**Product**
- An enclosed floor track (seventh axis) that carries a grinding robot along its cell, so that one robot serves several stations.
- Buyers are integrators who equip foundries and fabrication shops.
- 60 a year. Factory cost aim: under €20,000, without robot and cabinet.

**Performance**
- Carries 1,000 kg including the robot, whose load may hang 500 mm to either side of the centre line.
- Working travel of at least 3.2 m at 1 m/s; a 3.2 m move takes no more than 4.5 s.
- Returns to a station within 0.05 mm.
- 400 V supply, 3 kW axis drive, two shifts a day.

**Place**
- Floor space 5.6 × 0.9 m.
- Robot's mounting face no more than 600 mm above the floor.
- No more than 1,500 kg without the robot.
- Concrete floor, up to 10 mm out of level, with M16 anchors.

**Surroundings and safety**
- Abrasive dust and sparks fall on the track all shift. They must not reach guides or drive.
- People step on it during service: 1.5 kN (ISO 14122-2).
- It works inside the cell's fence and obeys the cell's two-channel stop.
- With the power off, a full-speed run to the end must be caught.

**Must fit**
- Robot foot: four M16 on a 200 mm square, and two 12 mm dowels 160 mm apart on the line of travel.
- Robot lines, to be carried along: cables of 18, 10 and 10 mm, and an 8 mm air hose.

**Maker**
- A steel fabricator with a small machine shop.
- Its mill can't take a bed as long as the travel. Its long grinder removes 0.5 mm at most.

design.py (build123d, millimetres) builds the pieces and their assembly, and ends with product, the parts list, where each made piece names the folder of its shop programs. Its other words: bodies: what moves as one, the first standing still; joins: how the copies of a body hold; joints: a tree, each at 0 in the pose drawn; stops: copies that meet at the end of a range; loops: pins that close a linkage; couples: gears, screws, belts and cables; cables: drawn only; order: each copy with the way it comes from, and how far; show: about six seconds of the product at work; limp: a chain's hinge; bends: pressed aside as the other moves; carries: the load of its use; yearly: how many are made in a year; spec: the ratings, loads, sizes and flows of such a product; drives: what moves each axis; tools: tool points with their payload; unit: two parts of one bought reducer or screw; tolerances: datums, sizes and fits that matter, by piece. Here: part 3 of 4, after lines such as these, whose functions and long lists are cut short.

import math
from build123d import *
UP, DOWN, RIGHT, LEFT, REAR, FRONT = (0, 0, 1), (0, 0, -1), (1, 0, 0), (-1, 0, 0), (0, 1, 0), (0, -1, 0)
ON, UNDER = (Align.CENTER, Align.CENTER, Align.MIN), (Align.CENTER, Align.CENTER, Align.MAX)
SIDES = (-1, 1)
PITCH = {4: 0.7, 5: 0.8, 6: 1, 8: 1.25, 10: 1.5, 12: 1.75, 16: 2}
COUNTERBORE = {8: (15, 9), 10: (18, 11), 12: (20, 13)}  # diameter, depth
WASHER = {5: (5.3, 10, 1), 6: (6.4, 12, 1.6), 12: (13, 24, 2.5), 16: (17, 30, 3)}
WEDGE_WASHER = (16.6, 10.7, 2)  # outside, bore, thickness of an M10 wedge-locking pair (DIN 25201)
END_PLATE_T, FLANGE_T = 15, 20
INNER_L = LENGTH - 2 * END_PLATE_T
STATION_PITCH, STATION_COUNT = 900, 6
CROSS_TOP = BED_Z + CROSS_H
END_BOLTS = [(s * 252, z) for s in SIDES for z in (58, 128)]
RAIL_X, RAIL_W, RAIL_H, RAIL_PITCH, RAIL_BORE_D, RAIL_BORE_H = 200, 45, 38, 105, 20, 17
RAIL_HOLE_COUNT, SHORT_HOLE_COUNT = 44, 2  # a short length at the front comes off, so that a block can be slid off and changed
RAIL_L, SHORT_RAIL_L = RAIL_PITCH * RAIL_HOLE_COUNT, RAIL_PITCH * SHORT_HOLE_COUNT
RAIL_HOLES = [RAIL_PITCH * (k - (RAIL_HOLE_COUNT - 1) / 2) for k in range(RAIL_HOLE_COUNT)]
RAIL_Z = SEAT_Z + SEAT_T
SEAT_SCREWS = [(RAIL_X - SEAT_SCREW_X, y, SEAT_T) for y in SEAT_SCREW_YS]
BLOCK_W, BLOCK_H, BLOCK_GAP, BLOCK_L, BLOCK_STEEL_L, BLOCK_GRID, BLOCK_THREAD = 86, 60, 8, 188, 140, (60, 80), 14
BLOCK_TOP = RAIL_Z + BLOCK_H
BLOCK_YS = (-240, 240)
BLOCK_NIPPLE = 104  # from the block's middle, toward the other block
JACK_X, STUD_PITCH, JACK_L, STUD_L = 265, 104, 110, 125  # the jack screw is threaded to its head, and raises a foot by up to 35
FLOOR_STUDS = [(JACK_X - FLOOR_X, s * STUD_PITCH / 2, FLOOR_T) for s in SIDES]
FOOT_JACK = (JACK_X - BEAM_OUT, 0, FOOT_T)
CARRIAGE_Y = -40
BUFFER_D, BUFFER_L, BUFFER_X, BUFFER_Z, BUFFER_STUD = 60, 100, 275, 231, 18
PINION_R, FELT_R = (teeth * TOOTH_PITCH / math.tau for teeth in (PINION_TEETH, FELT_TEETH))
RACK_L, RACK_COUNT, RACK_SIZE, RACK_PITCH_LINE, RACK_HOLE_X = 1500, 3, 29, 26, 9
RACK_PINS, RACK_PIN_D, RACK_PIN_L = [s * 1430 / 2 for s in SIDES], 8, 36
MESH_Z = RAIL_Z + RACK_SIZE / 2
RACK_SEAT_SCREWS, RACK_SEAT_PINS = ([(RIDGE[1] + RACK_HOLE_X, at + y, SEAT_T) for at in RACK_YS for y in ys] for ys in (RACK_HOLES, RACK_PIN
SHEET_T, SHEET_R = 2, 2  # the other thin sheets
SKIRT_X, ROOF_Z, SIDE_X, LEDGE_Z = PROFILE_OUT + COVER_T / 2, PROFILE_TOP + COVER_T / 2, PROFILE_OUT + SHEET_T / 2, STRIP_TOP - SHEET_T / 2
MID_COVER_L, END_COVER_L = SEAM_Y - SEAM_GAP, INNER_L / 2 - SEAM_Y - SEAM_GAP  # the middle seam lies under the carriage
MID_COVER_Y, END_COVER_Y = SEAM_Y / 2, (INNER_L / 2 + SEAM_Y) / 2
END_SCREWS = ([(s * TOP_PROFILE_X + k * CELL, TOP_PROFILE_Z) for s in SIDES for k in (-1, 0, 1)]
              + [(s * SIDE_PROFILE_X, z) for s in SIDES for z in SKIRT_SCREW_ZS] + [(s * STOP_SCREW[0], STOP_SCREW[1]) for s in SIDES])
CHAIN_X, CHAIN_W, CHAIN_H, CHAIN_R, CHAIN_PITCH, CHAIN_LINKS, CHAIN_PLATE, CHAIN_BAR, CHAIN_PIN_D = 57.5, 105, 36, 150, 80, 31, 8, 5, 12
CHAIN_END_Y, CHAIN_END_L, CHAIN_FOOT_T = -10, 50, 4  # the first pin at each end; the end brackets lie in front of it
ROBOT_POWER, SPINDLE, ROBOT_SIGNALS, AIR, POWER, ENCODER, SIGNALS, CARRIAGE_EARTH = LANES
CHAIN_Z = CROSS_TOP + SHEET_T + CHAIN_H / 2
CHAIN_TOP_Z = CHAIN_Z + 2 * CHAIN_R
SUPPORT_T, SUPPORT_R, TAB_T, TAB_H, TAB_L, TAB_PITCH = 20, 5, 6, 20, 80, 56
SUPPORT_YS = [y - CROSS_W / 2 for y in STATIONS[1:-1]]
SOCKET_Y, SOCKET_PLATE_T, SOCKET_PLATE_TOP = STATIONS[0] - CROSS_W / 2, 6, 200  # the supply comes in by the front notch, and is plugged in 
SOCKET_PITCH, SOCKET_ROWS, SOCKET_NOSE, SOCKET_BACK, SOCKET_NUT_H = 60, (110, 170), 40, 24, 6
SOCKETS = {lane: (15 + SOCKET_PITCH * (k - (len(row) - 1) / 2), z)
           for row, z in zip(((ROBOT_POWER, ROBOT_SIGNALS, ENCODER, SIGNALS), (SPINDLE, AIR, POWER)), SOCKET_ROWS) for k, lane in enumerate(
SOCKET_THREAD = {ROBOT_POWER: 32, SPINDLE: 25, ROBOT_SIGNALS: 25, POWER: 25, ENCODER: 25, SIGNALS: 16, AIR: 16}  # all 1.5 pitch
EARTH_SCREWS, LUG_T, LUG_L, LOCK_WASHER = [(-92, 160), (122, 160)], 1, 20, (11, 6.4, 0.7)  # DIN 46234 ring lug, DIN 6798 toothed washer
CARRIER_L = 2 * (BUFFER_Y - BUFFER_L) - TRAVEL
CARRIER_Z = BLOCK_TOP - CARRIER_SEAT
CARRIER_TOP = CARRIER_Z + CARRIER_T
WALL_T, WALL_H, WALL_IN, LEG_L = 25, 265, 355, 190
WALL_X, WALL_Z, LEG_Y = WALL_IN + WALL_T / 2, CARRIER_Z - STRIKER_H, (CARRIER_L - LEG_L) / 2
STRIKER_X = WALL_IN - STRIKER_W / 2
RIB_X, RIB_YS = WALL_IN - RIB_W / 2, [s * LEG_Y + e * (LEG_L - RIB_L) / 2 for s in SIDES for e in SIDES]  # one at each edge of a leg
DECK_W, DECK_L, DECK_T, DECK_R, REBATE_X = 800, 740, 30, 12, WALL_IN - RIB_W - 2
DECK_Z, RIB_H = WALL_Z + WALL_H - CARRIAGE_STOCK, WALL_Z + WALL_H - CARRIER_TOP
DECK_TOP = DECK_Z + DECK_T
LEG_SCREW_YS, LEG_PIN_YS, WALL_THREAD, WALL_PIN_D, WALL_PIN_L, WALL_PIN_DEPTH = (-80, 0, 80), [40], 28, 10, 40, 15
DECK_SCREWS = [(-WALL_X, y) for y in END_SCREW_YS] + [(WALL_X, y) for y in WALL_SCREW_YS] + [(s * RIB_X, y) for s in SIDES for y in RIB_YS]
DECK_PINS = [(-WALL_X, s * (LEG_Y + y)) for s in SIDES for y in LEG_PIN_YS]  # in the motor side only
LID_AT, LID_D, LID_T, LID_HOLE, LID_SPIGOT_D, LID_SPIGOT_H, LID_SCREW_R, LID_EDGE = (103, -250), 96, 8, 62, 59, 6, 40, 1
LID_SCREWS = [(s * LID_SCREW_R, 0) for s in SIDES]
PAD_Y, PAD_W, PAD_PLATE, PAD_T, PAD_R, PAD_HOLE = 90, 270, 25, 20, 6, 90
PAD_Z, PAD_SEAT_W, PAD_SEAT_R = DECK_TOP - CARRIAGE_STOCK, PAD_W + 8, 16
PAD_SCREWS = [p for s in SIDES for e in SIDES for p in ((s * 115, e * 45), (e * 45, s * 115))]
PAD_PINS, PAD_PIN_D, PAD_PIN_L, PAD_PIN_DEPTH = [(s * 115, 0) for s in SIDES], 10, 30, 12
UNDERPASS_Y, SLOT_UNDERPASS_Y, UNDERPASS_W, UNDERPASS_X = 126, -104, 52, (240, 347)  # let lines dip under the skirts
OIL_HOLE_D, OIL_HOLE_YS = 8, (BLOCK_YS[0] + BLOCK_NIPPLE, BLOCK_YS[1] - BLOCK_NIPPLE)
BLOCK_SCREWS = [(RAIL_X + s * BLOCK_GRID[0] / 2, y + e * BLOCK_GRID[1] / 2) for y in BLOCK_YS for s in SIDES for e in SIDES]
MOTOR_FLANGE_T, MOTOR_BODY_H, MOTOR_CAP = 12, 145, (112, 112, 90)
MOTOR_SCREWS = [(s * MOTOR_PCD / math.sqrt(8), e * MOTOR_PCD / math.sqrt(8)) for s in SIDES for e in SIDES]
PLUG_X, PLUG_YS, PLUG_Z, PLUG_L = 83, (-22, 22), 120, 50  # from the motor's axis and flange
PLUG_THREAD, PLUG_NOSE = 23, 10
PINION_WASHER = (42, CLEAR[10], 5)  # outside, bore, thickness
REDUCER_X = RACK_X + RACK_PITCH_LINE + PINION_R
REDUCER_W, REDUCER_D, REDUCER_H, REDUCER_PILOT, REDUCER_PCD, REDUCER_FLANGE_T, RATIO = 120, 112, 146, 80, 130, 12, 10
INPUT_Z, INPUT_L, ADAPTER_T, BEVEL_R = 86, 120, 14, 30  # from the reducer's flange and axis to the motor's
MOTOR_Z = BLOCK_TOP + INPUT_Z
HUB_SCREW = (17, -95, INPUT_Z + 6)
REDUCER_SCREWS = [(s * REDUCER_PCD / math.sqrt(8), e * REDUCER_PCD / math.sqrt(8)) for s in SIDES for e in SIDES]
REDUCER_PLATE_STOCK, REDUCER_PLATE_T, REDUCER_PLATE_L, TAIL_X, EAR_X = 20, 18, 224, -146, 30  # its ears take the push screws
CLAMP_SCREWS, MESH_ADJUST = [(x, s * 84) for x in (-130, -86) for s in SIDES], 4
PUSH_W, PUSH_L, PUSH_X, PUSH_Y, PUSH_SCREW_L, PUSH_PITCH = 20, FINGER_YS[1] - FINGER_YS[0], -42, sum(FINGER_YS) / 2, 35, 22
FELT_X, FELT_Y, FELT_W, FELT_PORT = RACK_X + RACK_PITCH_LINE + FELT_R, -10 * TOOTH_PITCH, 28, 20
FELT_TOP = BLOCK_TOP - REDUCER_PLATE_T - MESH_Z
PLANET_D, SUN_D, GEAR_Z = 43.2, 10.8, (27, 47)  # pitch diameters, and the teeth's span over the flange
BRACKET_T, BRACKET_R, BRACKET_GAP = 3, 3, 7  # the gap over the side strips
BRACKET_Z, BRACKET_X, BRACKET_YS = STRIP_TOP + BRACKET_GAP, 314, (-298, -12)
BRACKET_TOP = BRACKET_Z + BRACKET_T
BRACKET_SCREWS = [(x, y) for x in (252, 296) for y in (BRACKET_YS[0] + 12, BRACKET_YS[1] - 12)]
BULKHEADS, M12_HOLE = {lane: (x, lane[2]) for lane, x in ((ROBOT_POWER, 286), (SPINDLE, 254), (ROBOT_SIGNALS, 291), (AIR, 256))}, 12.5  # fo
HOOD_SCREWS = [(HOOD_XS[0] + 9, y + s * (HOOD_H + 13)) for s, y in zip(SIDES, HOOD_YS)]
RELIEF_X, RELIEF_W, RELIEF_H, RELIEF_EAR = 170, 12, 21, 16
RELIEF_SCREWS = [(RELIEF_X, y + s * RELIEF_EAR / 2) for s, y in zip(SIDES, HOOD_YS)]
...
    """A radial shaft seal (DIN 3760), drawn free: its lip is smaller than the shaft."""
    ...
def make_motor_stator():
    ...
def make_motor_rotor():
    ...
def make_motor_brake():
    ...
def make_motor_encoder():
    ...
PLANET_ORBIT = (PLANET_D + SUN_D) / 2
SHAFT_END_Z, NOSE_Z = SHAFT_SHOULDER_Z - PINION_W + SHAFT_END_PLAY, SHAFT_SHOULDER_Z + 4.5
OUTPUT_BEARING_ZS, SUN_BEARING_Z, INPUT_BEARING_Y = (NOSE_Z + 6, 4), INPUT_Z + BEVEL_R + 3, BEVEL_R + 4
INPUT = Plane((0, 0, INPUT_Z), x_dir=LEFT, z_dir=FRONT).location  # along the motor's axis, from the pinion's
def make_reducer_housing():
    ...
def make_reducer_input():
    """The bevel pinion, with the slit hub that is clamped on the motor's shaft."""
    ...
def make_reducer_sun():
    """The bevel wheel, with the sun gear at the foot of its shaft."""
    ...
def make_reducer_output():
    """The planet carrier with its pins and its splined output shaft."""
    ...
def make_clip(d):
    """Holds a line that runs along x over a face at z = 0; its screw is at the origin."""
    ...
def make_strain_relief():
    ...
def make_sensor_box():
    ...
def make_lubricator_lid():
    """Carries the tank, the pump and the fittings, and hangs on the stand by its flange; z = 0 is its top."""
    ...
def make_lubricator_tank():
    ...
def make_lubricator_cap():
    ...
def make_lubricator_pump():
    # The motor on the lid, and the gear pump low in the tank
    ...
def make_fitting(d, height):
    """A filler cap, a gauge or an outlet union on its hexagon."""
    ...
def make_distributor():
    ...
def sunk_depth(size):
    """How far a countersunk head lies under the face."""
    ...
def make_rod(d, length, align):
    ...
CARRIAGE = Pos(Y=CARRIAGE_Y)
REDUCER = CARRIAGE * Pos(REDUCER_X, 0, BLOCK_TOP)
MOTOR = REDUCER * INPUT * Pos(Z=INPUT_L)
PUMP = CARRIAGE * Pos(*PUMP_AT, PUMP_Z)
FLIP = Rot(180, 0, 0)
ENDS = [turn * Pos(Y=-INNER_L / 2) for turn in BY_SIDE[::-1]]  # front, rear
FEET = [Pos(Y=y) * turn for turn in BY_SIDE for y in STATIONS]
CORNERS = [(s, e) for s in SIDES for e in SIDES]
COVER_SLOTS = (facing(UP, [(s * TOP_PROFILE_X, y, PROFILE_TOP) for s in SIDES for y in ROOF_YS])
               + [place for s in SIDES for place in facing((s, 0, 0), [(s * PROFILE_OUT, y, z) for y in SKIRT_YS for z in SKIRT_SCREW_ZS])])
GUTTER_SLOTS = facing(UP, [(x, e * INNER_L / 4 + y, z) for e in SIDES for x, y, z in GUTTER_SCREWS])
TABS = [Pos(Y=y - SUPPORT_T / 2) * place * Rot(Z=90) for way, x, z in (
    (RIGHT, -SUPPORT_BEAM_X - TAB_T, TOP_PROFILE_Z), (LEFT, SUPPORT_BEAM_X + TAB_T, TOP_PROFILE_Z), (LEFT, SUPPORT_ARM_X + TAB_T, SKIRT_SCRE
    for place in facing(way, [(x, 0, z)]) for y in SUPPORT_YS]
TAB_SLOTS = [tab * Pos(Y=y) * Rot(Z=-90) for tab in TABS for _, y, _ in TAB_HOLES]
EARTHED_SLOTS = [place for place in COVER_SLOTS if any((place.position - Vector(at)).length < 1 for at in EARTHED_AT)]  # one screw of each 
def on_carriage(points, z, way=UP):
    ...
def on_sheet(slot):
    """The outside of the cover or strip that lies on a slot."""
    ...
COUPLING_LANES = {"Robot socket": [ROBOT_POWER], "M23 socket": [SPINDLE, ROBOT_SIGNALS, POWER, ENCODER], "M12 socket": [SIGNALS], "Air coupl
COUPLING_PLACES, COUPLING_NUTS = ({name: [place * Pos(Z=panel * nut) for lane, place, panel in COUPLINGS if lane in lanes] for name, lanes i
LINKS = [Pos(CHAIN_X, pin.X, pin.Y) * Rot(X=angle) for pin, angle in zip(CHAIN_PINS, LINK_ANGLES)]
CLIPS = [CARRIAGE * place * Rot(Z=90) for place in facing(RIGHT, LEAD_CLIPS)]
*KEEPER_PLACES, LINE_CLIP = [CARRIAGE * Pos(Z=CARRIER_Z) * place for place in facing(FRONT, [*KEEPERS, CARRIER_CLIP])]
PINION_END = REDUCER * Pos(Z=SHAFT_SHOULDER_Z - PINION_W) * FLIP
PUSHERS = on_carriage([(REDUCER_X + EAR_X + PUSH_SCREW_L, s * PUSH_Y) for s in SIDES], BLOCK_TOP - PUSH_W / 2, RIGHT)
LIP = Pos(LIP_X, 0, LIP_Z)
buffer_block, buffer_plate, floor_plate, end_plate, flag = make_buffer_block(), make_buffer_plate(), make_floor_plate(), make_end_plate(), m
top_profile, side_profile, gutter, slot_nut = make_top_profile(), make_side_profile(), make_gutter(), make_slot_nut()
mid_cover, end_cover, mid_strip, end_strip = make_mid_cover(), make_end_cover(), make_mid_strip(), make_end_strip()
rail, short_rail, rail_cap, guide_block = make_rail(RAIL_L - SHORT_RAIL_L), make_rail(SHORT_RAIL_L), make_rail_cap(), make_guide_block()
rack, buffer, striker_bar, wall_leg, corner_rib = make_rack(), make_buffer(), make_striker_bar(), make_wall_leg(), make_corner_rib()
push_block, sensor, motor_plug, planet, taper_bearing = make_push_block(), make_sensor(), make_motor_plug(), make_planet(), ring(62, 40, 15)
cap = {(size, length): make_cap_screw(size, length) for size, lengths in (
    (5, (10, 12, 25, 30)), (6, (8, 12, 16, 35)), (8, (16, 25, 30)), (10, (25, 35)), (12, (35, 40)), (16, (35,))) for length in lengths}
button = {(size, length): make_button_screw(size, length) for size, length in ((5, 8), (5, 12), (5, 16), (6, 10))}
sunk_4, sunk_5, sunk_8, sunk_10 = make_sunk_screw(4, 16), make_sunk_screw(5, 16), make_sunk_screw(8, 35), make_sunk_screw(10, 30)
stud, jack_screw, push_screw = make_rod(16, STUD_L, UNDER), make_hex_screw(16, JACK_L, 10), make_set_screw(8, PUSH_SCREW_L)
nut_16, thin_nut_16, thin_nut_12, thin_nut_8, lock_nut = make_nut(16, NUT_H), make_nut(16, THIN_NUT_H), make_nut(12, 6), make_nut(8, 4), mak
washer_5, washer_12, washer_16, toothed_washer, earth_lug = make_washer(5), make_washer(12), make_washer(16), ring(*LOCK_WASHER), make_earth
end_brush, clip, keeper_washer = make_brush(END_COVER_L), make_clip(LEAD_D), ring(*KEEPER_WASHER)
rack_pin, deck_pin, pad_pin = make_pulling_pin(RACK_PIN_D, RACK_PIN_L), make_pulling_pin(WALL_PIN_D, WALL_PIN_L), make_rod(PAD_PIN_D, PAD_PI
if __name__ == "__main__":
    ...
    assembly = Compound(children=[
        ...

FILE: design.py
        *[place * Rot(Z=90) * slot_nut for place in COVER_SLOTS + GUTTER_SLOTS + TAB_SLOTS],  # Slot nut
        *[place * Pos(Z=TAB_T) * cap[6, 12] for place in TAB_SLOTS],  # Profile screw
        *[Pos(Y=e * INNER_L / 4) * gutter for e in SIDES],  # Gutter
        *[place * Pos(Z=SHEET_T) * button[6, 10] for place in GUTTER_SLOTS],  # Gutter screw
        *[Pos(Y=e * MID_COVER_Y) * mid_cover for e in SIDES],  # Mid cover
        *[Pos(Y=e * END_COVER_Y) * end_cover for e in SIDES],  # End cover
        *[Pos(Y=e * MID_COVER_Y) * mid_strip for e in SIDES],  # Mid strip
        *[Pos(Y=e * END_COVER_Y) * end_strip for e in SIDES],  # End strip
        *[on_sheet(place) * toothed_washer for place in EARTHED_SLOTS],  # Cover earth washer
        *[on_sheet(place) * Pos(Z=LOCK_WASHER[2] * (place in EARTHED_SLOTS)) * button[6, 10] for place in COVER_SLOTS],  # Cover screw
        LIP * Pos(Y=-MID_COVER_Y) * make_brush(MID_COVER_L, [y + CARRIAGE_Y + MID_COVER_Y for y in BRACKET_YS]),  # Parted brush-1
        LIP * Pos(Y=MID_COVER_Y) * make_brush(MID_COVER_L),  # Mid brush-1
        *[LIP * Pos(Y=e * END_COVER_Y) * end_brush for e in SIDES],  # End brush
        *[end * end_plate for end in ENDS],  # End plate
        *[end * place * washer_16 for end in ENDS for place in facing(FRONT, upright(END_BOLTS, -END_PLATE_T))],  # End bolt washer
        *[end * place * cap[16, 35] for end in ENDS for place in facing(FRONT, upright(END_BOLTS, -END_PLATE_T - WASHER[16][2]))],  # End bolt
        *[end * place * sunk_8 for end in ENDS for place in facing(FRONT, upright(END_SCREWS, sunk_depth(8) - END_PLATE_T))],  # End screw

        *[CARRIAGE * Pos(s * RAIL_X, y, RAIL_Z) * Rot(Z=turn) * guide_block for s in SIDES for y, turn in zip(BLOCK_YS, (0, 180))],  # Guide block
        CARRIAGE * Pos(Z=CARRIER_Z) * make_drive_carrier(),  # Drive carrier-1
        CARRIAGE * Pos(Z=CARRIER_Z) * make_slot_carrier(),  # Slot carrier-1
        *[CARRIAGE * Pos(s * STRIKER_X, 0, WALL_Z) * striker_bar for s in SIDES],  # Striker bar
        *[CARRIAGE * Pos(-WALL_X, e * LEG_Y, WALL_Z) * Rot(Z=90 - e * 90) * wall_leg for e in SIDES],  # Wall leg
        CARRIAGE * Pos(WALL_X, 0, WALL_Z) * make_side_wall(),  # Side wall-1
        *[CARRIAGE * Pos(s * RIB_X, y, CARRIER_TOP) * corner_rib for s in SIDES for y in RIB_YS],  # Corner rib
        *[place * cap[10, 35] for place in on_carriage([(s * x, y) for s in SIDES for x, y in BLOCK_SCREWS], CARRIER_TOP)],  # Block screw
        CARRIAGE * Pos(Z=DECK_Z) * make_deck(),  # Deck-1
        *[place * cap[12, 40] for place in on_carriage(DECK_SCREWS, DECK_TOP - COUNTERBORE[12][1])],  # Deck screw
        *[place * deck_pin for place in on_carriage(DECK_PINS, WALL_Z + WALL_H - WALL_PIN_DEPTH)],  # Deck pin
        CARRIAGE * Pos(0, PAD_Y, PAD_Z) * make_robot_pad(),  # Robot pad-1
        *[place * cap[10, 25] for place in on_carriage(moved(PAD_SCREWS, (0, PAD_Y)), PAD_Z + PAD_T - COUNTERBORE[10][1])],  # Pad screw
        *[place * pad_pin for place in on_carriage(moved(PAD_PINS, (0, PAD_Y)), PAD_Z - PAD_PIN_DEPTH)],  # Pad pin
        CARRIAGE * Pos(*LID_AT, DECK_TOP) * make_round_lid(),  # Round lid-1
        *[place * sunk_4 for place in on_carriage(moved(LID_SCREWS, LID_AT), DECK_TOP + LID_T - sunk_depth(4))],  # Lid screw
        CARRIAGE * make_chain_bracket(),  # Chain bracket-1
        *[place * cap[6, 12] for place in on_carriage(BRACKET_SCREWS, DECK_Z - BRACKET_T, DOWN)],  # Bracket screw
        CARRIAGE * Pos(CHAIN_X, CHAIN_END_Y, CHAIN_TOP_Z) * make_chain_end(True),  # Chain end-1
        CARRIAGE * make_strain_relief(),  # Strain relief-1
        CARRIAGE * make_cable_hood(),  # Cable hood-1
        *[place * button[5, 12] for place in on_carriage(RELIEF_SCREWS + HOOD_SCREWS, BRACKET_TOP + SHEET_T)],  # Hood screw
        *[place * lock_nut for place in on_carriage(RELIEF_SCREWS + HOOD_SCREWS, BRACKET_Z, DOWN)],  # Hood nut
        LINE_CLIP * make_clip(OIL_LINE_D),  # Line clip-1
        *[place * clip for place in CLIPS],  # Lead clip
        *[place * Pos(Z=CLIP_TAB_T) * cap[5, 12] for place in (LINE_CLIP, *CLIPS)],  # Clip screw
        *[place * Pos(Z=-BRACKET_T) * FLIP * lock_nut for place in CLIPS],  # Clip nut
        *[place * keeper_washer for place in KEEPER_PLACES],  # Keeper washer
        *[place * Pos(Z=KEEPER_WASHER[2]) * cap[5, 10] for place in KEEPER_PLACES],  # Keeper screw

        CARRIAGE * Pos(DUCT_X, DUCT_Y, DECK_Z) * make_cable_duct(),  # Cable duct-1
        *[place * cap[5, 10] for place in on_carriage(moved(DUCT_SCREWS, (DUCT_X, DUCT_Y)), DECK_Z - SHEET_T, DOWN)],  # Duct screw
        CARRIAGE * make_sensor_bracket(),  # Sensor bracket-1
        *[place * cap[6, 12] for place in on_carriage(SENSOR_BRACKET_SCREWS, CARRIER_TOP + BRACKET_T)],  # Sensor bracket screw
        *[CARRIAGE * place * sensor for place in facing(LEFT, [(SENSOR_X, y, z) for y, z in SENSORS])],  # Sensor
        *[CARRIAGE * place * thin_nut_12 for s in SIDES for place in facing((s, 0, 0), [(SENSOR_WEB_X + s * BRACKET_T / 2, y, z) for y, z in SENSORS])],  # Sensor nut
        CARRIAGE * Pos(*BOX_AT, CARRIER_TOP) * make_sensor_box(),  # Sensor box-1
        *[place * cap[5, 30] for place in on_carriage(BOX_SCREWS, CARRIER_TOP + BOX_SIZE[2])],  # Box screw
        CARRIAGE * Pos(STAND_X, PUMP_AT[1], DECK_TOP) * make_lubricator_stand(),  # Lubricator stand-1
        *[place * cap[6, 12] for place in on_carriage(moved(STAND_SCREWS, (STAND_X, PUMP_AT[1])), DECK_TOP + BRACKET_T)],  # Stand screw
        PUMP * make_lubricator_lid(),  # Lubricator lid-1
        PUMP * make_lubricator_tank(),  # Lubricator tank-1
        PUMP * make_lubricator_cap(),  # Lubricator cap-1
        PUMP * make_lubricator_pump(),  # Lubricator pump-1
        PUMP * Pos(*PUMP_OUTLET) * make_fitting(10, OUTLET_H),  # Lubricator outlet-1
        PUMP * Pos(*PUMP_GAUGE) * make_fitting(15, 44),  # Lubricator gauge-1
        PUMP * Pos(*PUMP_FILLER) * make_fitting(15, 16),  # Lubricator filler-1
        *[PUMP * place * cap[6, 12] for place in facing(RIGHT, [(PUMP_REACH + BRACKET_T, y, z) for y, z in PUMP_SCREWS])],  # Lubricator screw
        CARRIAGE * Pos(*DISTRIBUTOR_AT, DECK_TOP) * make_distributor(),  # Oil distributor-1
        *[place * cap[5, 25] for place in on_carriage(DISTRIBUTOR_SCREWS, DECK_TOP + DISTRIBUTOR_SIZE[2])],  # Distributor screw

        MOTOR * make_motor_housing(),  # Motor housing-1
        MOTOR * make_motor_stator(),  # Motor stator-1
        MOTOR * make_motor_rotor(),  # Motor rotor-1
        MOTOR * Pos(Z=-6) * make_lip_seal(47, 30),  # Motor seal-1
        MOTOR * ring(62, 30, 16),  # Motor front bearing-1
        MOTOR * Pos(Z=MOTOR_BODY_H - 14) * ring(47, 20, 14),  # Motor rear bearing-1
        MOTOR * Pos(Z=MOTOR_BODY_H) * make_motor_brake(),  # Motor brake-1
        MOTOR * Pos(Z=MOTOR_BODY_H + 42) * make_motor_encoder(),  # Motor encoder-1
        MOTOR * Pos(Z=MOTOR_BODY_H) * make_motor_cap(),  # Motor cap-1
        *[MOTOR * Pos(PLUG_X, y, PLUG_Z) * motor_plug for y in PLUG_YS],  # Motor plug
        *[MOTOR * Pos(x, y, MOTOR_FLANGE_T) * cap[8, 25] for x, y in MOTOR_SCREWS],  # Motor screw
        REDUCER * Pos(Z=-REDUCER_PLATE_T) * make_reducer_plate(),  # Reducer plate-1
        *[place * washer_12 for place in on_carriage(moved(CLAMP_SCREWS, (REDUCER_X, 0)), CARRIER_TOP)],  # Clamp washer
        *[place * cap[12, 40] for place in on_carriage(moved(CLAMP_SCREWS, (REDUCER_X, 0)), CARRIER_TOP + WASHER[12][2])],  # Clamp screw
        *[CARRIAGE * Pos(PUSH_X, s * PUSH_Y, BLOCK_TOP) * push_block for s in SIDES],  # Push block
        *[place * cap[6, 35] for place in on_carriage(PUSH_SCREWS, CARRIER_TOP)],  # Push block screw
        *[place * push_screw for place in PUSHERS],  # Push screw
        *[place * thin_nut_8 for place in on_carriage([(PUSH_X + PUSH_W / 2, s * PUSH_Y) for s in SIDES], BLOCK_TOP - PUSH_W / 2, RIGHT)],  # Push lock nut
        REDUCER * make_reducer_housing(),  # Reducer housing-1
        REDUCER * make_reducer_input(),  # Reducer input-1
        REDUCER * Pos(HUB_SCREW) * cap[6, 16],  # Hub screw-1
        REDUCER * Pos(*HUB_SCREW[:2], INPUT_Z + 29) * make_rod(12, 6, ON),  # Hub plug-1
        REDUCER * make_reducer_sun(),  # Reducer sun shaft-1
        REDUCER * make_reducer_output(),  # Reducer carrier-1
        *[REDUCER * Rot(Z=120 * k) * Pos(PLANET_ORBIT, 0, GEAR_Z[0]) * planet for k in range(3)],  # Reducer planet
        REDUCER * Pos(Z=NOSE_Z) * make_lip_seal(55, 40),  # Reducer seal-1
        REDUCER * INPUT * Pos(Z=INPUT_BEARING_Y) * ring(62, 30, 24),  # Reducer input bearing-1
        REDUCER * Pos(Z=SUN_BEARING_Z) * ring(52, 25, 21),  # Reducer sun bearing-1
        *[REDUCER * Pos(Z=z) * taper_bearing for z in OUTPUT_BEARING_ZS],  # Reducer taper bearing
        *[REDUCER * Pos(x, y, REDUCER_FLANGE_T) * cap[8, 25] for x, y in REDUCER_SCREWS],  # Reducer screw
        CARRIAGE * Pos(REDUCER_X, 0, MESH_Z) * make_pinion(),  # Pinion-1
        PINION_END * make_pinion_washer(),  # Pinion washer-1
        PINION_END * Pos(Z=PINION_WASHER[2]) * ring(*WEDGE_WASHER),  # Pinion lock washer-1
        PINION_END * Pos(Z=PINION_WASHER[2] + WEDGE_WASHER[2]) * cap[10, 25],  # Pinion screw-1
        CARRIAGE * Pos(FELT_X, FELT_Y, MESH_Z) * make_felt_axle(),  # Felt gear axle-1
        CARRIAGE * Pos(FELT_X, FELT_Y, MESH_Z) * make_felt_gear(),  # Felt gear-1
    ])


# ======== Cables and oil lines

def spot_on(body, at, way):
    return [body, [round(v, 3) for v in at], [round(v, 4) for v in way.normalized()]]


def line(body, points, radius):
    """Points and directions along straights that are joined by bends of one radius."""
    corners = [Vector(p) + Vector(0, CARRIAGE_Y * (body == "carriage"), 0) for p in points]
    path = FilletPolyline(*corners, radius=radius) if len(corners) > 2 else Polyline(*corners)
    spots = [(corners[0], corners[1] - corners[0])]
    for edge in Wire(path.edges()).order_edges():
        if edge.geom_type == GeomType.CIRCLE:
            spots += [(edge @ t, edge % t) for t in (0, 0.5, 1)]
    spots.append((corners[-1], corners[-1] - corners[-2]))
    return [spot_on(body, at, way) for at, way in spots]


def through_chain(lane, rest, start=None):
    """From the socket plate down into the tray, through each link of the chain, and along the bracket as far as the rest begins."""
    x, d, y = lane
    start = start or upright([SOCKETS[lane]], SOCKET_Y + SOCKET_BACK) + upright([SOCKETS[lane]], SOCKET_Y + 50)
    lying, run, clamp = lying_z(CROSS_TOP + SHEET_T, d), lying_z(BRACKET_TOP, d), CHAIN_END_Y - CHAIN_END_L / 2
    fixed = line("frame", [*start, (x, SOCKET_Y + 250, start[-1][2]), (x, SOCKET_Y + 500, lying), (x, clamp - 220, lying), (x, clamp - 80, CHAIN_Z), (x, clamp, CHAIN_Z)], 3 * d + 1)
    links = [spot_on(f"link {k}", (link * Pos(x - CHAIN_X, CHAIN_PITCH / 2)).position, link.y_axis.direction) for k, link in enumerate(LINKS, 1)]
    return fixed + links + line("carriage", [(x, clamp, CHAIN_TOP_Z), (x, y, CHAIN_TOP_Z), (RELIEF_X - 25, y, run), (rest[0][0], y, run), *rest], 3 * d + 0.5)


def to_bulkhead(lane):
    return through_chain(lane, [(*BULKHEADS[lane], DECK_Z - BRACKET_T - SOCKET_BACK)])


def under_deck(lane):
    """At the top of the bracket's web."""
    return BRACKET_X - 12, lane[2], DUCT_Z


def under_skirt(side, y, top, inside):
    """Down the gap, through the carrier's underpass and up inside the cover."""
    return [(side * GAP_X, y, top), (side * GAP_X, y, DIP_Z), (side * INSIDE_X, y, DIP_Z), (side * INSIDE_X, y, inside)]


def to_motor(lane, plug):
    x, y, z = (CARRIAGE.inverse() * MOTOR * Pos(PLUG_X, plug, PLUG_Z - PLUG_L)).position
    return through_chain(lane, [under_deck(lane), *under_skirt(-1, lane[2], DUCT_Z, z), (x, lane[2], z), (x, y, z)])


def down_to_port(port, z):
    return [(BOX_AT[0], BOX_AT[1] + BOX_PORT_YS[port], height) for height in (z, CARRIER_TOP + BOX_SIZE[2] + BOX_PLUG_H)]


def to_sensor(k):
    (y, z), arch, inside = SENSORS[k], 342 + 7 * k, CARRIER_TOP + 38
    web, plug = CLIP_X + CLIP_WALL + LEAD_D / 2, SENSOR_X + SENSOR_L + 20
    turn, over = plug + LEAD_R + 1, z + 2 * LEAD_R + 1
    return line("carriage", [*down_to_port(3 - k, arch)[::-1], *under_skirt(-1, UNDERPASS_Y + 10 * (k - 1), arch, inside),
                             (web, y, inside), (web, y, over), (turn, y, over), (turn, y, z), (plug, y, z)], LEAD_R)


def to_block(side, outlet, lane, hole, block):
    x, port_y, z = DISTRIBUTOR_AT[0] + OUTLET_XS[outlet], DISTRIBUTOR_AT[1] + DISTRIBUTOR_SIZE[1] / 2 + 10, CARRIER_TOP + 23
    over_deck = [(x, port_y, OIL_Z), (x, lane, OIL_Z), (hole[0] - side * 90, lane, LYING_Z), (hole[0] - side * 35, hole[1], ARCH_Z)]
    inside = [(side * RAIL_X, hole[1] + 36, z)] * block + [(side * RAIL_X, OIL_HOLE_YS[block], height) for height in (z, BLOCK_TOP - 3)]
    return line("carriage", over_deck + under_skirt(side, hole[1], ARCH_Z, z) + inside, OIL_R)


GAP_X, INSIDE_X, DUCT_Z, LUG_AXIS = DECK_OIL_HOLES[-1][0], 260, DECK_Z - 10, LOCK_WASHER[2] + 2.5
OIL_Z, LYING_Z, ARCH_Z, OIL_R = DECK_TOP + DISTRIBUTOR_SIZE[2] / 2, DECK_TOP + 2.5, DECK_TOP + 13, 12.5
FRONT_LINE_Y, DROP_LINE_Y, GROOVE_LINE_Y = -(CARRIER_L + OIL_LINE_D) / 2 - CLIP_WALL, -CARRIER_L / 2 - 9, GROOVE_DEPTH - (CARRIER_L + GROOVE_W) / 2
GLAND_Z, FELT_PORT_Z = CARRIER_TOP + BOX_SIZE[2] / 2, MESH_Z + FELT_TOP - 7
OUTLET_AT, PUMP_PLUG_AT = moved([PUMP_OUTLET, PUMP_PLUG], PUMP_AT)

# Supply, from the cabinets (isolator, 16 A breaker, servo drive, fused 24 V supply, PLC, safety relay, robot controller, spindle drive), at the socket plate:
#   400 V three-phase from the servo drive, 9 A rated and 27 A peak: cable 1 (4 G 1.5) to the motor's power plug; its green-yellow core earths the motor
#   24 V, 1 A from the drive's brake output: the shielded pair in cable 1, to the spring-applied brake
#   5 V, 0.2 A from the drive's encoder input: cable 2 to the motor's encoder plug, with the pair for the winding's thermal protector
#   24 V, 3 A from the PLC: cable 3 to the sensor box, and from it cables 9 to 11 to the two limit sensors and the home sensor, and 12 to the lubricator
#     in the cabinet, the limit sensors' cores go to the safety relay, which cuts the drive's torque at once, and the home sensor's to the PLC;
#     a held key switch there bridges the limit sensors for the creep back
#   for the robot, to the couplings in the deck's window: motor and brake power from its controller, 400 V, 20 A (cable 4); its encoders, safety lines
#     and fieldbus, 24 V (cable 5); the grinding spindle, 400 V, 12 A (cable 6); and air at 6 bar (hose 7)
#   earth: the cabinet's lead goes to the lug on the socket plate's front, and lead 8 from the lug on its back to the deck's; the covers have it through
#     toothed washers, serrated slot nuts, the profiles and the end plates' bare countersinks
#   the cell's two-channel stop button acts in the cabinet: the drive brakes, then its torque is cut and the brake drops
CABLES = [
    (POWER[1], "orange rubber", to_motor(POWER, PLUG_YS[0])),
    (ENCODER[1], "grey rubber", to_motor(ENCODER, PLUG_YS[1])),
    (SIGNALS[1], "black rubber", through_chain(SIGNALS, [under_deck(SIGNALS), (BOX_AT[0], SIGNALS[2], DUCT_Z), (BOX_AT[0], SIGNALS[2], GLAND_Z),
                                                         (BOX_AT[0], BOX_AT[1] - BOX_SIZE[1] / 2 - BOX_GLAND_L, GLAND_Z)])),
    *[(lane[1], finish, to_bulkhead(lane)) for lane, finish in ((ROBOT_POWER, "black rubber"), (ROBOT_SIGNALS, "#6b3fa0 plastic"), (SPINDLE, "black rubber"), (AIR, "blue plastic"))],
    (CARRIAGE_EARTH[1], "green rubber", through_chain(
        CARRIAGE_EARTH, [under_deck(CARRIAGE_EARTH), (DECK_EARTH[0] + 80, CARRIAGE_EARTH[2], DUCT_Z), *[(DECK_EARTH[0] + x, DECK_EARTH[1], DECK_Z - LUG_AXIS) for x in (40, LUG_L)]],
        [(EARTH_SCREWS[1][0], SOCKET_Y + LUG_AXIS, EARTH_SCREWS[1][1] + LUG_L + rise) for rise in (0, 16)])),
    *[(LEAD_D, "black rubber", to_sensor(k)) for k in range(len(SENSORS))],
    (LEAD_D, "black rubber", line("carriage", [*down_to_port(0, 342)[::-1], (PUMP_LEAD_HOLE[0], -60, 342), (*PUMP_LEAD_HOLE, 342), (*PUMP_LEAD_HOLE, ARCH_Z),
                                               (*PUMP_PLUG_AT, ARCH_Z), (*PUMP_PLUG_AT, PUMP_Z - PUMP_LID_T - PUMP_PLUG_L)], LEAD_R)),
]
OIL_LINES = [
    line("carriage", [  # from the lubricator, down beside its tank and along the deck's front edge, to the distributor
        (*OUTLET_AT, PUMP_Z + OUTLET_H), (*OUTLET_AT, PUMP_Z + OUTLET_H + 14), (-396, OUTLET_AT[1] - 28, PUMP_Z + OUTLET_H + 14), (-396, OUTLET_AT[1] - 28, LYING_Z),
        (-396, -352, LYING_Z), (-135, -352, LYING_Z), (-110, DISTRIBUTOR_AT[1], OIL_Z), (DISTRIBUTOR_AT[0] - DISTRIBUTOR_SIZE[0] / 2 - 10, DISTRIBUTOR_AT[1], OIL_Z)], OIL_R),
    line("carriage", [  # from the distributor, over the deck's front edge and through the carrier's groove, to the felt gear
        (DISTRIBUTOR_AT[0] + OUTLET_XS[0], DISTRIBUTOR_AT[1] - DISTRIBUTOR_SIZE[1] / 2 - 10, OIL_Z), (DISTRIBUTOR_AT[0] + OUTLET_XS[0], -275, OIL_Z),
        (-125, -360, LYING_Z), (-270, -360, LYING_Z), (-325, -378, LYING_Z), (-340, -378, 450), (-340, DROP_LINE_Y, 400), (GROOVE_XS[0] - 20, DROP_LINE_Y, GROOVE_Z),
        *[(x, GROOVE_LINE_Y, GROOVE_Z) for x in GROOVE_XS], (GROOVE_XS[1] + 18, FRONT_LINE_Y, GROOVE_Z), (CARRIER_CLIP[0] - CLIP_W, FRONT_LINE_Y, DIP_Z),
        (-144, FRONT_LINE_Y, DIP_Z), (-144, FELT_Y - 120, DIP_Z), (FELT_X, FELT_Y - 50, FELT_PORT_Z), (FELT_X, FELT_Y - FELT_PORT, FELT_PORT_Z)], OIL_R),
    to_block(-1, 0, -176, DECK_OIL_HOLES[0], 0), to_block(-1, 1, -168, DECK_OIL_HOLES[1], 1),
    to_block(1, 3, -118, DECK_OIL_HOLES[2], 0), to_block(1, 2, -110, DECK_OIL_HOLES[3], 1),
]


# ======== The product

def made(name, material, finish, **more):
    return name, {"folder": name.lower().replace(" ", "_"), "material": material, "finish": finish, **more}


def bought(name, what, finish=None, material=None, grams=None, threads=None, **more):
    given = {"bought": what, "finish": finish, "material": material, "grams": grams, "threads": threads, **more}
    return name, {key: value for key, value in given.items() if value}


def thread(male, d, start, end, pitch=None):
    return {"male": male, "d": d, "pitch": pitch or PITCH[d], "from": list(start), "to": list(end)}


def copies(name, first, last=None):
    """The names of copies 1 to first, or first to last."""
    return [f"{name}-{k}" for k in (range(first, last + 1) if last else range(1, first + 1))]


def put(names, way=UP, travel=500, **more):
    return {"put": [names] if isinstance(names, str) else names, "from": list(way), "travel": travel, **more}


def led(names, *moves):
    """Put in by several straight moves, given from its place outward."""
    return {"put": [names] if isinstance(names, str) else names, "path": [list(move) for move in moves]}


def joined(kind, firsts, seconds):
    """Each of the firsts with its like share of the seconds."""
    return [[a, seconds[k * len(seconds) // len(firsts)], kind] for k, a in enumerate(firsts)]


def hinge(name, x, y, axis=UP):
    return {"name": name, "type": "hinge", "on": "carriage", "moves": name, "at": [x, y + CARRIAGE_Y, MOTOR_Z], "axis": axis}


def link_bends(carriage_y):
    """How far each link of the chain is bent on the one before it."""
    angles = link_angles(carriage_y)
    return [after - before for before, after in zip([0] + angles, angles)]


def run(start, end):
    """The carriage's way at full speed from one place to another, in steps through which the chain rolls."""
    count = round(abs(end - start) / 40)
    return [{"move": {"travel": y - CARRIAGE_Y, **{name: bend - drawn for name, bend, drawn in zip(LINK_NAMES, link_bends(y), LINK_BENDS)}},
             "seconds": abs(end - start) / count / SPEED, "steady": True} for y in (start + (end - start) * k / count for k in range(1, count + 1))]


S235, S355, DC01, C45, PROFILE_ALLOY = "mild steel S235", "structural steel S355", "steel DC01", "steel C45", "aluminium 6063-T6"
WHITE, DARK, BLACK, ZINC, BLACKENED = "#eeeee6 paint", "#4b4e52 paint", "#1c1c1c paint", "zinc steel", "blackened steel"
SERVO = "AC servo motor 400 V 3 kW, 3000 rpm, 9.55 N m, 130 flange, with 24 V brake, thermal protector (PTC) and multi-turn absolute encoder"
GEARBOX = "angle reducer 10:1, spiral bevel and planetary, frame 120, 230 N m rated, 400 N m peak, 5 arcmin, clamping hub 24, splined output shaft"
GUIDE = f"roller rail guide, size 45, rail {RAIL_L} in two lengths, with two long blocks of C 116 kN and 6.3 kN m in roll"
RACK_SET = "helical rack set, module 3, quality 6: three racks and a splined pinion, hardened and ground, with a felt oiling gear on its axle"
CHAIN_SET = f"cable chain 89 x 26 inside, radius {CHAIN_R}, {CHAIN_LINKS} links, no camber, with its fixed and its moving end bracket and their cable clamps"
LUBRICATOR = "electric oil lubricator 24 V 40 W, 1.8 l tank, with gauge and filler"
BRUSH = "push-on brush strip for 3 mm sheet, 48 mm bristles"
COUPLING_KINDS = {  # what it is, finish, material, grams
    "Robot socket": ("keyed bulkhead coupling IP67, 400 V 20 A, 24 poles, with backshell, gland and M32 nut", BLACK, "zinc", 170),
    "M23 socket": ("keyed M23 bulkhead coupling IP67, 30 A, with backshell, gland and M25 nut", BLACK, "zinc", 110),
    "M12 socket": ("keyed M12 bulkhead coupling IP67, 4 A, with backshell, gland and M16 nut", BLACK, "brass C360", 55),
    "Air coupler": ("bulkhead air coupler for 8 mm hose, with M16 nut", BLACK, "brass C360", 55)}
FOOT_COUNT, RAIL_SCREW_COUNT = len(FEET), 2 * RAIL_HOLE_COUNT
MOTOR_PARTS = [f"Motor {part}-1" for part in ("housing", "stator", "rotor", "seal", "front bearing", "rear bearing", "brake", "encoder", "cap")]
REDUCER_CASE = [*[f"Reducer {part}-1" for part in ("housing", "input bearing", "sun bearing", "seal")], *copies("Reducer taper bearing", 2)]
REDUCER_PARTS = [*REDUCER_CASE, "Reducer input-1", "Reducer sun shaft-1", "Reducer carrier-1", *copies("Reducer planet", 3)]
LUBRICATOR_PARTS = [f"Lubricator {part}-1" for part in ("lid", "tank", "cap", "pump", "outlet", "gauge", "filler")]
BED_SOCKETS, DECK_SOCKETS = ([f"{name}-{k}" for name, places in COUPLING_PLACES.items() for k, place in enumerate(places, 1) if (place.position.Z > ROOF_Z) == high] for high in (False, True))
BED_SOCKET_NUTS, DECK_SOCKET_NUTS = ([copy.replace("-", " nut-") for copy in sockets] for sockets in (BED_SOCKETS, DECK_SOCKETS))
LINK_NAMES, LINK_BENDS, FULL_BEND = [f"link {k}" for k in range(1, CHAIN_LINKS + 1)], link_bends(CARRIAGE_Y), math.degrees(2 * math.asin(CHAIN_PITCH / 2 / CHAIN_R))
SPEED = 1000  # mm a second
RATED_FORCE = round(9.55 * RATIO * 0.9 / PINION_R * 1000, -1)  # N; reducer and rack pass on 90%

PIECES = dict([
    *[made(name, S355, WHITE) for name in ("Side beam", "Cross tube", "Rail seat", "Rack seat", "Datum strip", "Cover support", "Support tab", "Buffer plate")],
    *[made(name, S235, WHITE) for name in ("End flange", "Gusset", "Buffer block", "End plate")],
    *[made(name, DC01, WHITE) for name in ("Mid cover", "End cover", "Mid strip", "End strip", "Side sheet")],
    made("Foot plate", S235, WHITE, threads=[thread(False, 16, FOOT_JACK, (*FOOT_JACK[:2], 0))]),
    made("Floor plate", S235, BLACK, threads=[thread(False, 16, (x, y, z), (x, y, 0)) for x, y, z in FLOOR_STUDS]),
    made("Sheet post", S235, BLACK), made("Gutter", DC01, BLACK), made("Socket plate", S235, ZINC), *[made(name, "galvanised steel DX51D", ZINC) for name in ("Chain tray", "Cable hood")],
    *[made(name, PROFILE_ALLOY, "aluminium") for name in ("Top profile", "Side profile")],
    *[made(name, S355, DARK) for name in ("Drive carrier", "Slot carrier", "Striker bar", "Wall leg", "Side wall", "Corner rib", "Deck")],
    *[made(name, DC01, DARK) for name in ("Chain bracket", "Cable duct")], made("Lubricator stand", DC01, "#85888a paint"), made("Sensor bracket", DC01, ZINC),
    made("Robot pad", S355, "#bdb78f zinc steel"), made("Flag", S235, ZINC),
    *[made(name, S235, BLACKENED) for name in ("Round lid", "Reducer plate", "Push block")], made("Pinion washer", C45, BLACKENED),

    bought("Rail", GUIDE, "steel", "bearing steel 100Cr6", 46500), bought("Short rail", GUIDE, "steel", "bearing steel 100Cr6", 2200),
    bought("Guide block", GUIDE, "#3a3d40 paint", "bearing steel 100Cr6", 3500,
           [thread(False, 10, (x, y, BLOCK_H), (x, y, BLOCK_H - BLOCK_THREAD)) for x, y in ((s * BLOCK_GRID[0] / 2, e * BLOCK_GRID[1] / 2) for s, e in CORNERS)]),
    *[bought(f"{seat} seat grout", "steel-filled epoxy for bedding machine ways", "#8d9092 plastic", "resin", grams) for seat, grams in (("Rack", 2800), ("Rail", 1800))],
    bought("Rail cap", "hole cap for size 45 rails", "green plastic", "acetal (POM)", 2),
    bought("Rack", RACK_SET, "steel", C45, 8600), bought("Pinion", RACK_SET, "steel", "case-hardening steel 16MnCr5", 570),
    bought("Buffer", "polyurethane buffer 60 x 100 with M12 stud, 450 J in 55 mm at 22 kN", "#b3202a plastic", "TPU", 360, [thread(True, 12, (0, 0, 0), (0, 0, -BUFFER_STUD))]),
    *[bought(name, BRUSH, "black rubber", "TPE", grams) for name, grams in (("Parted brush", 170), ("Mid brush", 170), ("End brush", 180))],  # rubber back, nylon bristles
    *[bought(name, f"rubber-lined clip DIN 3016 for {d} mm", ZINC, DC01, 4) for name, d in (("Line clip", OIL_LINE_D), ("Lead clip", LEAD_D))],
    bought("Keeper washer", "wide washer M5, DIN 9021", ZINC, DC01, 1.5),
    bought("Strain relief", "strain relief comb, 180 wide, with eight cable ties", "black plastic", "PA6", 40),
    *[bought(name, CHAIN_SET, "black plastic", "PA6-GF30", grams) for name, grams in (("Chain link", 85), ("Chain foot", 65), ("Chain end", 55))],
    bought("Slot nut", "serrated slot nut M6 for slot 8", ZINC, S235, 12, [thread(False, 6, (0, 0, -0.4), (0, 0, -7))]),
    bought("Motor housing", SERVO, "#26282b paint", "aluminium 6063-T6", 3000,
        [thread(True, PLUG_THREAD, (PLUG_X, y, PLUG_Z), (PLUG_X, y, PLUG_Z - PLUG_NOSE), 1) for y in PLUG_YS]),
    bought("Motor cap", SERVO, "#26282b paint", "aluminium A380", 530),
    bought("Motor stator", SERVO, "copper", "electrical steel M270-35A", 4300), bought("Motor rotor", SERVO, "steel", C45, 2700),
    bought("Motor front bearing", SERVO, "steel", "bearing steel 100Cr6", 200), bought("Motor rear bearing", SERVO, "steel", "bearing steel 100Cr6", 110),
    bought("Motor seal", SERVO, "black rubber", "rubber FKM", 10), bought("Motor brake", SERVO, BLACKENED, S235, 1400), bought("Motor encoder", SERVO, "blue plastic", "PC", 150),
    bought("Motor plug", "keyed M23 cable plug with union nut and cable grip, 30 A", "chrome", "zinc", 110, [thread(False, PLUG_THREAD, (0, 0, 0), (0, 0, -PLUG_NOSE - 2), 1)]),
    bought("Reducer housing", GEARBOX, BLACKENED, "ductile iron", 8500,
           [thread(False, 8, (x, -INPUT_L, INPUT_Z + z), (x, ADAPTER_T - INPUT_L, INPUT_Z + z)) for x, z in MOTOR_SCREWS]),
    bought("Reducer input", GEARBOX, "steel", "case-hardening steel 16MnCr5", 800, [thread(False, 6, (*HUB_SCREW[:2], INPUT_Z - 1), (*HUB_SCREW[:2], INPUT_Z - 14))]),
    bought("Reducer sun shaft", GEARBOX, "steel", "case-hardening steel 16MnCr5", 360),
    bought("Reducer carrier", GEARBOX, "steel", "alloy steel 42CrMo4", 1200, [thread(False, 10, (0, 0, SHAFT_END_Z), (0, 0, SHAFT_END_Z + 24))]),
    bought("Reducer planet", GEARBOX, "steel", "case-hardening steel 16MnCr5", 200), bought("Reducer seal", GEARBOX, "black rubber", "rubber FKM", 12),
    *[bought(f"Reducer {part} bearing", GEARBOX, "steel", "bearing steel 100Cr6", grams) for part, grams in (("input", 290), ("sun", 180), ("taper", 160))],
    bought("Hub plug", "push-in plug for a 12 mm hole", "black rubber", "rubber NBR", 1),
    bought("Pinion lock washer", "wedge-locking washer pair M10, DIN 25201", ZINC, C45, 2.2),
    bought("Felt gear", RACK_SET, "#d8d0b8 felt", "felt", 35),
    bought("Felt gear axle", RACK_SET, ZINC, C45, 90, [thread(True, 8, (0, 0, FELT_TOP), (0, 0, FELT_TOP + 12))]),
    *[piece for name, (*kind, grams) in COUPLING_KINDS.items() for size in [SOCKET_THREAD[COUPLING_LANES[name][0]]] for piece in (
        bought(name, *kind, grams, [thread(True, size, (0, 0, 0), (0, 0, 16), 1.5)]),
        bought(f"{name} nut", *kind, round(grams / 9), [thread(False, size, (0, 0, 0), (0, 0, SOCKET_NUT_H), 1.5)]))],
    bought("Earth lug", "crimp ring terminal M6, DIN 46234", "copper", "copper", 2),
    *[bought(name, "toothed lock washer M6, DIN 6798", ZINC, "spring steel", 0.35) for name in ("Earth lock washer", "Cover earth washer")],
    bought("Sensor", "inductive sensor M12, 24 V, normally closed, 4 mm, with plug", "chrome", "brass C360", 35, [thread(True, 12, (0, 0, 0), (0, 0, -SENSOR_L), 1)]),
    bought("Sensor box", "sensor distribution box 24 V IP67, four M12 ports, with plugs", "black plastic", "PBT-GF30", 190),
    bought("Lubricator lid", LUBRICATOR, "#8d9092 paint", "aluminium A380", 600, [thread(False, 6, (PUMP_REACH, y, z), (PUMP_REACH - PUMP_LID_T, y, z)) for y, z in PUMP_SCREWS]),
    *[bought(f"Lubricator {part}", LUBRICATOR, *kind) for part, kind in (
        ("tank", ("#26282b plastic", "PC", 290)), ("cap", ("#a9acad plastic", "ABS", 210)), ("pump", ("steel", C45, 1500)),
        ("outlet", ("brass", "brass C360", 18)), ("gauge", ("chrome", "brass C360", 40)), ("filler", ("#d8d8d4 plastic", "PA6", 3)))],
    bought("Oil distributor", "metering oil distributor, five outlets for 4 mm line", "#d9d2bd paint", "aluminium 6061-T6", 130),
    *[bought(name, f"dowel with a pulling thread, DIN 7979 D {d} x {length}", "steel", "bearing steel 100Cr6", grams) for name, d, length, grams in (
        ("Rack pin", RACK_PIN_D, RACK_PIN_L, 13), ("Deck pin", WALL_PIN_D, WALL_PIN_L, 22))],

    *[bought(name, what, BLACKENED) for name, what in (
        ("Foot stud", f"ROD M16x{STUD_L}"), ("Foot washer", "ISO7089 M16"), ("Foot nut", "ISO4032 M16"), ("Foot lock nut", "ISO4035 M16"),
        ("Jack screw", f"ISO4017 M16x{JACK_L}"), ("Jack lock nut", "ISO4035 M16"), ("End bolt washer", "ISO7089 M16"), ("End bolt", "ISO4762 M16x35"),
        ("Seat screw", "ISO10642 M10x30"), ("Rail screw", "ISO4762 M12x35"), ("Rack screw", "ISO4762 M8x30"), ("Block screw", "ISO4762 M10x35"), ("Deck screw", "ISO4762 M12x40"),
        ("Motor screw", "ISO4762 M8x25"), ("Reducer screw", "ISO4762 M8x25"), ("Clamp screw", "ISO4762 M12x40"), ("Pinion screw", "ISO4762 M10x25"),
        ("Hub screw", "ISO4762 M6x16"), ("Lid screw", "ISO10642 M4x16"), ("Stand screw", "ISO4762 M6x12"), ("Lubricator screw", "ISO4762 M6x12"))],
    bought("Side sheet washer", "ISO7089 M6", ZINC), bought("Side sheet screw", "ISO4762 M6x12", ZINC),
    bought("Cover screw", "ISO7380 M6x10", ZINC), bought("End screw", "ISO10642 M8x35", WHITE),
    *[bought(name, what) for name, what in (
        ("Pad pin", "ISO2338 10x30"), ("Flag screw", "ISO10642 M5x16"), ("Tray screw", "ISO7380 M5x8"), ("Support screw", "ISO4762 M8x30"),
        ("Socket plate screw", "ISO4762 M8x16"), ("Earth screw", "ISO4762 M6x8"), ("Chain washer", "ISO7089 M5"), ("Chain nut", "ISO7040 M5"),
        ("Profile screw", "ISO4762 M6x12"), ("Gutter screw", "ISO7380 M6x10"), ("Pad screw", "ISO4762 M10x25"), ("Bracket screw", "ISO4762 M6x12"),
        ("Chain screw", "ISO7380 M5x16"), ("Duct screw", "ISO4762 M5x10"), ("Sensor bracket screw", "ISO4762 M6x12"),
        ("Sensor nut", "ISO4035 M12x1"), ("Box screw", "ISO4762 M5x30"), ("Distributor screw", "ISO4762 M5x25"),
        ("Clamp washer", "ISO7089 M12"), ("Push block screw", "ISO4762 M6x35"), ("Push screw", "ISO4026 M8x35"), ("Push lock nut", "ISO4035 M8"),
        ("Clip screw", "ISO4762 M5x12"), ("Clip nut", "ISO7040 M5"), ("Keeper screw", "ISO4762 M5x10"), ("Hood screw", "ISO7380 M5x12"), ("Hood nut", "ISO7040 M5"))],
])

BODIES = {
    "frame": ["Side beam-1"],
    "carriage": [
        *[name + "-1" for name in (
            "Drive carrier", "Slot carrier", "Side wall", "Deck", "Robot pad", "Round lid", "Chain bracket", "Chain end", "Strain relief", "Cable hood",
            "Cable duct", "Lubricator stand", "Sensor bracket", "Sensor box", "Oil distributor", "Reducer plate", "Hub plug", "Felt gear axle")],
        *[copy for name, count in (
            ("Guide block", 4), ("Striker bar", 2), ("Wall leg", 2), ("Corner rib", 8), ("Block screw", 16), ("Deck screw", len(DECK_SCREWS)), ("Deck pin", 2),
            ("Pad screw", 8), ("Pad pin", 2), ("Lid screw", 2), ("Bracket screw", 4), ("Hood screw", 4), ("Hood nut", 4), ("Duct screw", 4), ("Stand screw", 2),
            ("Sensor bracket screw", 2), ("Sensor", 3), ("Sensor nut", 6), ("Box screw", 2), ("Lubricator screw", 2), ("Distributor screw", 2),
            ("Motor plug", 2), ("Motor screw", 4), ("Clamp washer", 4), ("Clamp screw", 4), ("Push block", 2), ("Push block screw", 4), ("Push screw", 2),
            ("Push lock nut", 2), ("Reducer screw", 4), ("Line clip", 1), ("Lead clip", len(CLIPS)), ("Clip screw", len(CLIPS) + 1), ("Clip nut", len(CLIPS)),
            ("Keeper washer", len(KEEPERS)), ("Keeper screw", len(KEEPERS))) for copy in copies(name, count)],
        *[copy for part in ("washer", "screw", "nut") for copy in copies(f"Chain {part}", 3, 4)], *[f"Earth {part}-3" for part in ("lock washer", "lug", "screw")],
        *[copy for copy in MOTOR_PARTS if copy != "Motor rotor-1"], *REDUCER_CASE, *LUBRICATOR_PARTS, *DECK_SOCKETS, *DECK_SOCKET_NUTS],
    "motor shaft": ["Motor rotor-1", "Reducer input-1", "Hub screw-1"],
    "sun shaft": ["Reducer sun shaft-1"],
    "pinion": ["Reducer carrier-1", *copies("Reducer planet", 3), "Pinion-1", "Pinion washer-1", "Pinion lock washer-1", "Pinion screw-1"],
    "felt gear": ["Felt gear-1"],
    **{name: [link] for name, link in zip(LINK_NAMES, copies("Chain link", CHAIN_LINKS))},
}

BEAMS, RIBS = copies("Side beam", 2), copies("Corner rib", 8)
COVERS = {"Mid cover-1": "Parted brush-1", "Mid cover-2": "Mid brush-1", "End cover-1": "End brush-1", "End cover-2": "End brush-2"}

JOINS = [  # all welds are MAG; every weldment is straightened and stress-relieved before it is machined; the drive's screws are set with thread locker
    *[[part, beam, "weld"] for part in copies("Cross tube", STATION_COUNT) + copies("End flange", 2) for beam in BEAMS],
    *[join for parts in (copies("Foot plate", FOOT_COUNT), copies("Gusset", 2 * FOOT_COUNT), copies("Buffer plate", 4))
      for join in joined("weld", parts, BEAMS)],
    *joined("weld", copies("Gusset", 2 * FOOT_COUNT), copies("Foot plate", FOOT_COUNT)),
    *joined("weld", copies("Sheet post", FOOT_COUNT), copies("Floor plate", FOOT_COUNT)),
    *joined("weld", copies("Buffer block", 4), copies("End flange", 2) * 2), *joined("weld", copies("Buffer block", 4), copies("Buffer plate", 4)),
    ["Datum strip-1", "Rack seat-1", "weld"],  # plug welds only, dressed flush
    *[[f"{seat} seat grout-1", part, "glue"] for seat, beam in zip(("Rack", "Rail"), BEAMS) for part in (beam, f"{seat} seat-1")],
    *joined("weld", copies("Support tab", len(TABS)), copies("Cover support", 4) * 3),
    *[[part, "Drive carrier-1", "weld"] for part in ("Striker bar-1", "Wall leg-1", "Wall leg-2", *RIBS[:4])],
    *[[part, "Slot carrier-1", "weld"] for part in ("Striker bar-2", "Side wall-1", *RIBS[4:])],
    *joined("weld", copies("Wall leg", 2), ["Striker bar-1"]), ["Side wall-1", "Striker bar-2", "weld"],
    *joined("weld", RIBS, ["Wall leg-1", "Wall leg-2", "Side wall-1", "Side wall-1"]),
    *[[cap, f"{'Short rail' if k % RAIL_HOLE_COUNT < SHORT_HOLE_COUNT else 'Rail'}-{1 + k // RAIL_HOLE_COUNT}", "press"] for k, cap in enumerate(copies("Rail cap", RAIL_SCREW_COUNT))],
    # Dowels are m6 in H7, and stand upright over blind holes
    *joined("press", copies("Rack pin", 2 * RACK_COUNT), ["Rack seat-1"]), *joined("press", copies("Deck pin", 2) + copies("Pad pin", 2), ["Deck-1"]),
    ["Hub plug-1", "Reducer housing-1", "press"], ["Reducer input-1", "Motor rotor-1", "clamp"],
    *[[brush, sheet, "clamp"] for sheet, brush in COVERS.items()],
]

BED_WELDMENT = [
    put("Side beam-1"), put(copies("Cross tube", STATION_COUNT)), put("Side beam-2", RIGHT), put("End flange-1", FRONT), put("End flange-2", REAR),
    put(copies("Foot plate", STATION_COUNT), LEFT), put(copies("Foot plate", STATION_COUNT + 1, FOOT_COUNT), RIGHT), put(copies("Gusset", 2 * FOOT_COUNT)),
    put(copies("Buffer plate", 4)), put(copies("Buffer block", 4)),
    put(copies("Jack lock nut", FOOT_COUNT)), put(copies("Jack screw", FOOT_COUNT)),
]
DRIVE_SIDE = [
    put("Drive carrier-1"), put("Striker bar-1", DOWN), put(copies("Wall leg", 2), LEFT), put(RIBS[:4]),
    put(copies("Push block", 2), DOWN, 100), put(copies("Push block screw", 4)),
    put("Reducer plate-1", DOWN, 100), put(copies("Clamp washer", 4)), put(copies("Clamp screw", 4)),
    put(copies("Push screw", 2), RIGHT, 100), put(copies("Push lock nut", 2), RIGHT, 100), put(["Felt gear axle-1", "Felt gear-1"], DOWN, 100),
    {"group": "drive", "steps": [put(REDUCER_PARTS), put(MOTOR_PARTS, FRONT, 100), put(copies("Motor screw", 4), FRONT, 300), put("Hub screw-1"), put("Hub plug-1"),
                                 put("Pinion-1", DOWN, 100), *[put(f"Pinion {part}-1", DOWN, 100) for part in ("washer", "lock washer", "screw")]]},
    put("@drive"), put(copies("Reducer screw", 4)),
    put("Sensor box-1"), put(copies("Box screw", 2)),
    *[put(copies(f"Keeper {part}", len(KEEPERS)), FRONT, 60) for part in ("washer", "screw")], put("Line clip-1", FRONT, 60), put("Clip screw-1", FRONT, 60),
]
CHAIN_BOLTING = [("washer", UP), ("screw", UP), ("nut", DOWN)]
BRACKET = [
    put("Chain bracket-1"), *[led(socket, (0, 0, -44), (-300, 0, 0)) for socket in DECK_SOCKETS], put(DECK_SOCKET_NUTS, UP, 60),
    put(["Chain end-1", "Strain relief-1", "Cable hood-1"], LEFT, 200), *[put(copies(f"Chain {part}", 3, 4), way, 40) for part, way in CHAIN_BOLTING],
    put(copies("Hood screw", 4), UP, 40), put(copies("Hood nut", 4), DOWN, 40),
]
DECK = [
    put("Deck-1"), put("Cable duct-1", DOWN, 200), put(copies("Duct screw", 4), DOWN, 60), *[put(f"Earth {part}-3", DOWN, 40) for part in ("lock washer", "lug", "screw")],
    {"group": "bracket", "steps": BRACKET}, put("@bracket", DOWN, 200), put(copies("Bracket screw", 4), DOWN, 60),
]
UNDER_BLOCKS = [k for k, y in enumerate(2 * RAIL_HOLES, 1) if any(abs(y - CARRIAGE_Y - at) < BLOCK_NIPPLE + RAIL_BORE_D for at in BLOCK_YS)]
SINK = RACK_SIZE + 6  # the drive side sinks the last of its way along the teeth
PARKED_FRONT, PARKED_REAR = ({"aside": {copy: [0, y, 0] for body, members in BODIES.items() if body not in ("frame", *LINK_NAMES) for copy in members}} for y in (-1700, 1700))


def at_slots(name, slots, way, hidden=False):
    """The copies whose heads look one way, and that the carriage hides or does not."""
    return [f"{name}-{k}" for k, place in enumerate(slots, 1) if place.z_axis.direction == Vector(way) and (abs(place.position.Y - CARRIAGE_Y) < DECK_L / 2) == hidden]


ORDER = [
    *[step for k in range(1, FOOT_COUNT + 1) for step in (
        {"group": f"floor plate {k}", "steps": [put(f"Floor plate-{k}"), put(f"Sheet post-{k}")]}, put(f"@floor plate {k}"))],
    put(copies("Foot stud", 2 * FOOT_COUNT)),
    {"group": "bed", "steps": BED_WELDMENT}, put("@bed"),
    *[put(copies(name, 2 * FOOT_COUNT)) for name in ("Foot washer", "Foot nut", "Foot lock nut")],
    {"put": ["Rack seat grout-1", "Rail seat grout-1"], "in_place": "poured"},
    {"group": "master seat", "steps": [put("Rack seat-1"), put("Datum strip-1")]}, put("@master seat"), put("Rail seat-1"), put(copies("Seat screw", 2 * len(SEAT_SCREWS))),
    put(copies("Rail", 2) + copies("Short rail", 2) + copies("Guide block", 4)),
    *[put([f"{name}-{k}" for k in range(1, RAIL_SCREW_COUNT + 1) if k not in UNDER_BLOCKS]) for name in ("Rail screw", "Rail cap")],
    *[put([f"{name}-{k}" for k in UNDER_BLOCKS], aside={block: [0, 1000, 0] for block in copies("Guide block", 4)}) for name in ("Rail screw", "Rail cap")],
    *[put(rack) for rack in copies("Rack", RACK_COUNT)], put(copies("Rack screw", len(RACK_SEAT_SCREWS))), put(copies("Rack pin", len(RACK_SEAT_PINS))),
    put(["Buffer-1", "Buffer-3"], REAR, 100), put(["Buffer-2", "Buffer-4"], FRONT, 100), put(copies("Flag", 3), RIGHT, 100), put(copies("Flag screw", 6), RIGHT, 100),
    {"group": "sockets", "steps": [put("Socket plate-1"), put(BED_SOCKETS, REAR, 60), put(BED_SOCKET_NUTS, FRONT, 60),
                                   *[put(f"Earth {part}-{k}", way, 60) for k, way in ((1, FRONT), (2, REAR)) for part in ("lock washer", "lug", "screw")]]},
    put("@sockets"), put(copies("Socket plate screw", 4), FRONT, 60),
    *[step for k in range(1, len(SUPPORT_YS) + 1) for step in ({"group": f"support {k}", "steps": [
        put(f"Cover support-{k}"), put(f"Support tab-{k}", LEFT, 50), put([f"Support tab-{k + 4}", f"Support tab-{k + 8}"], RIGHT, 50)]}, put(f"@support {k}"))],
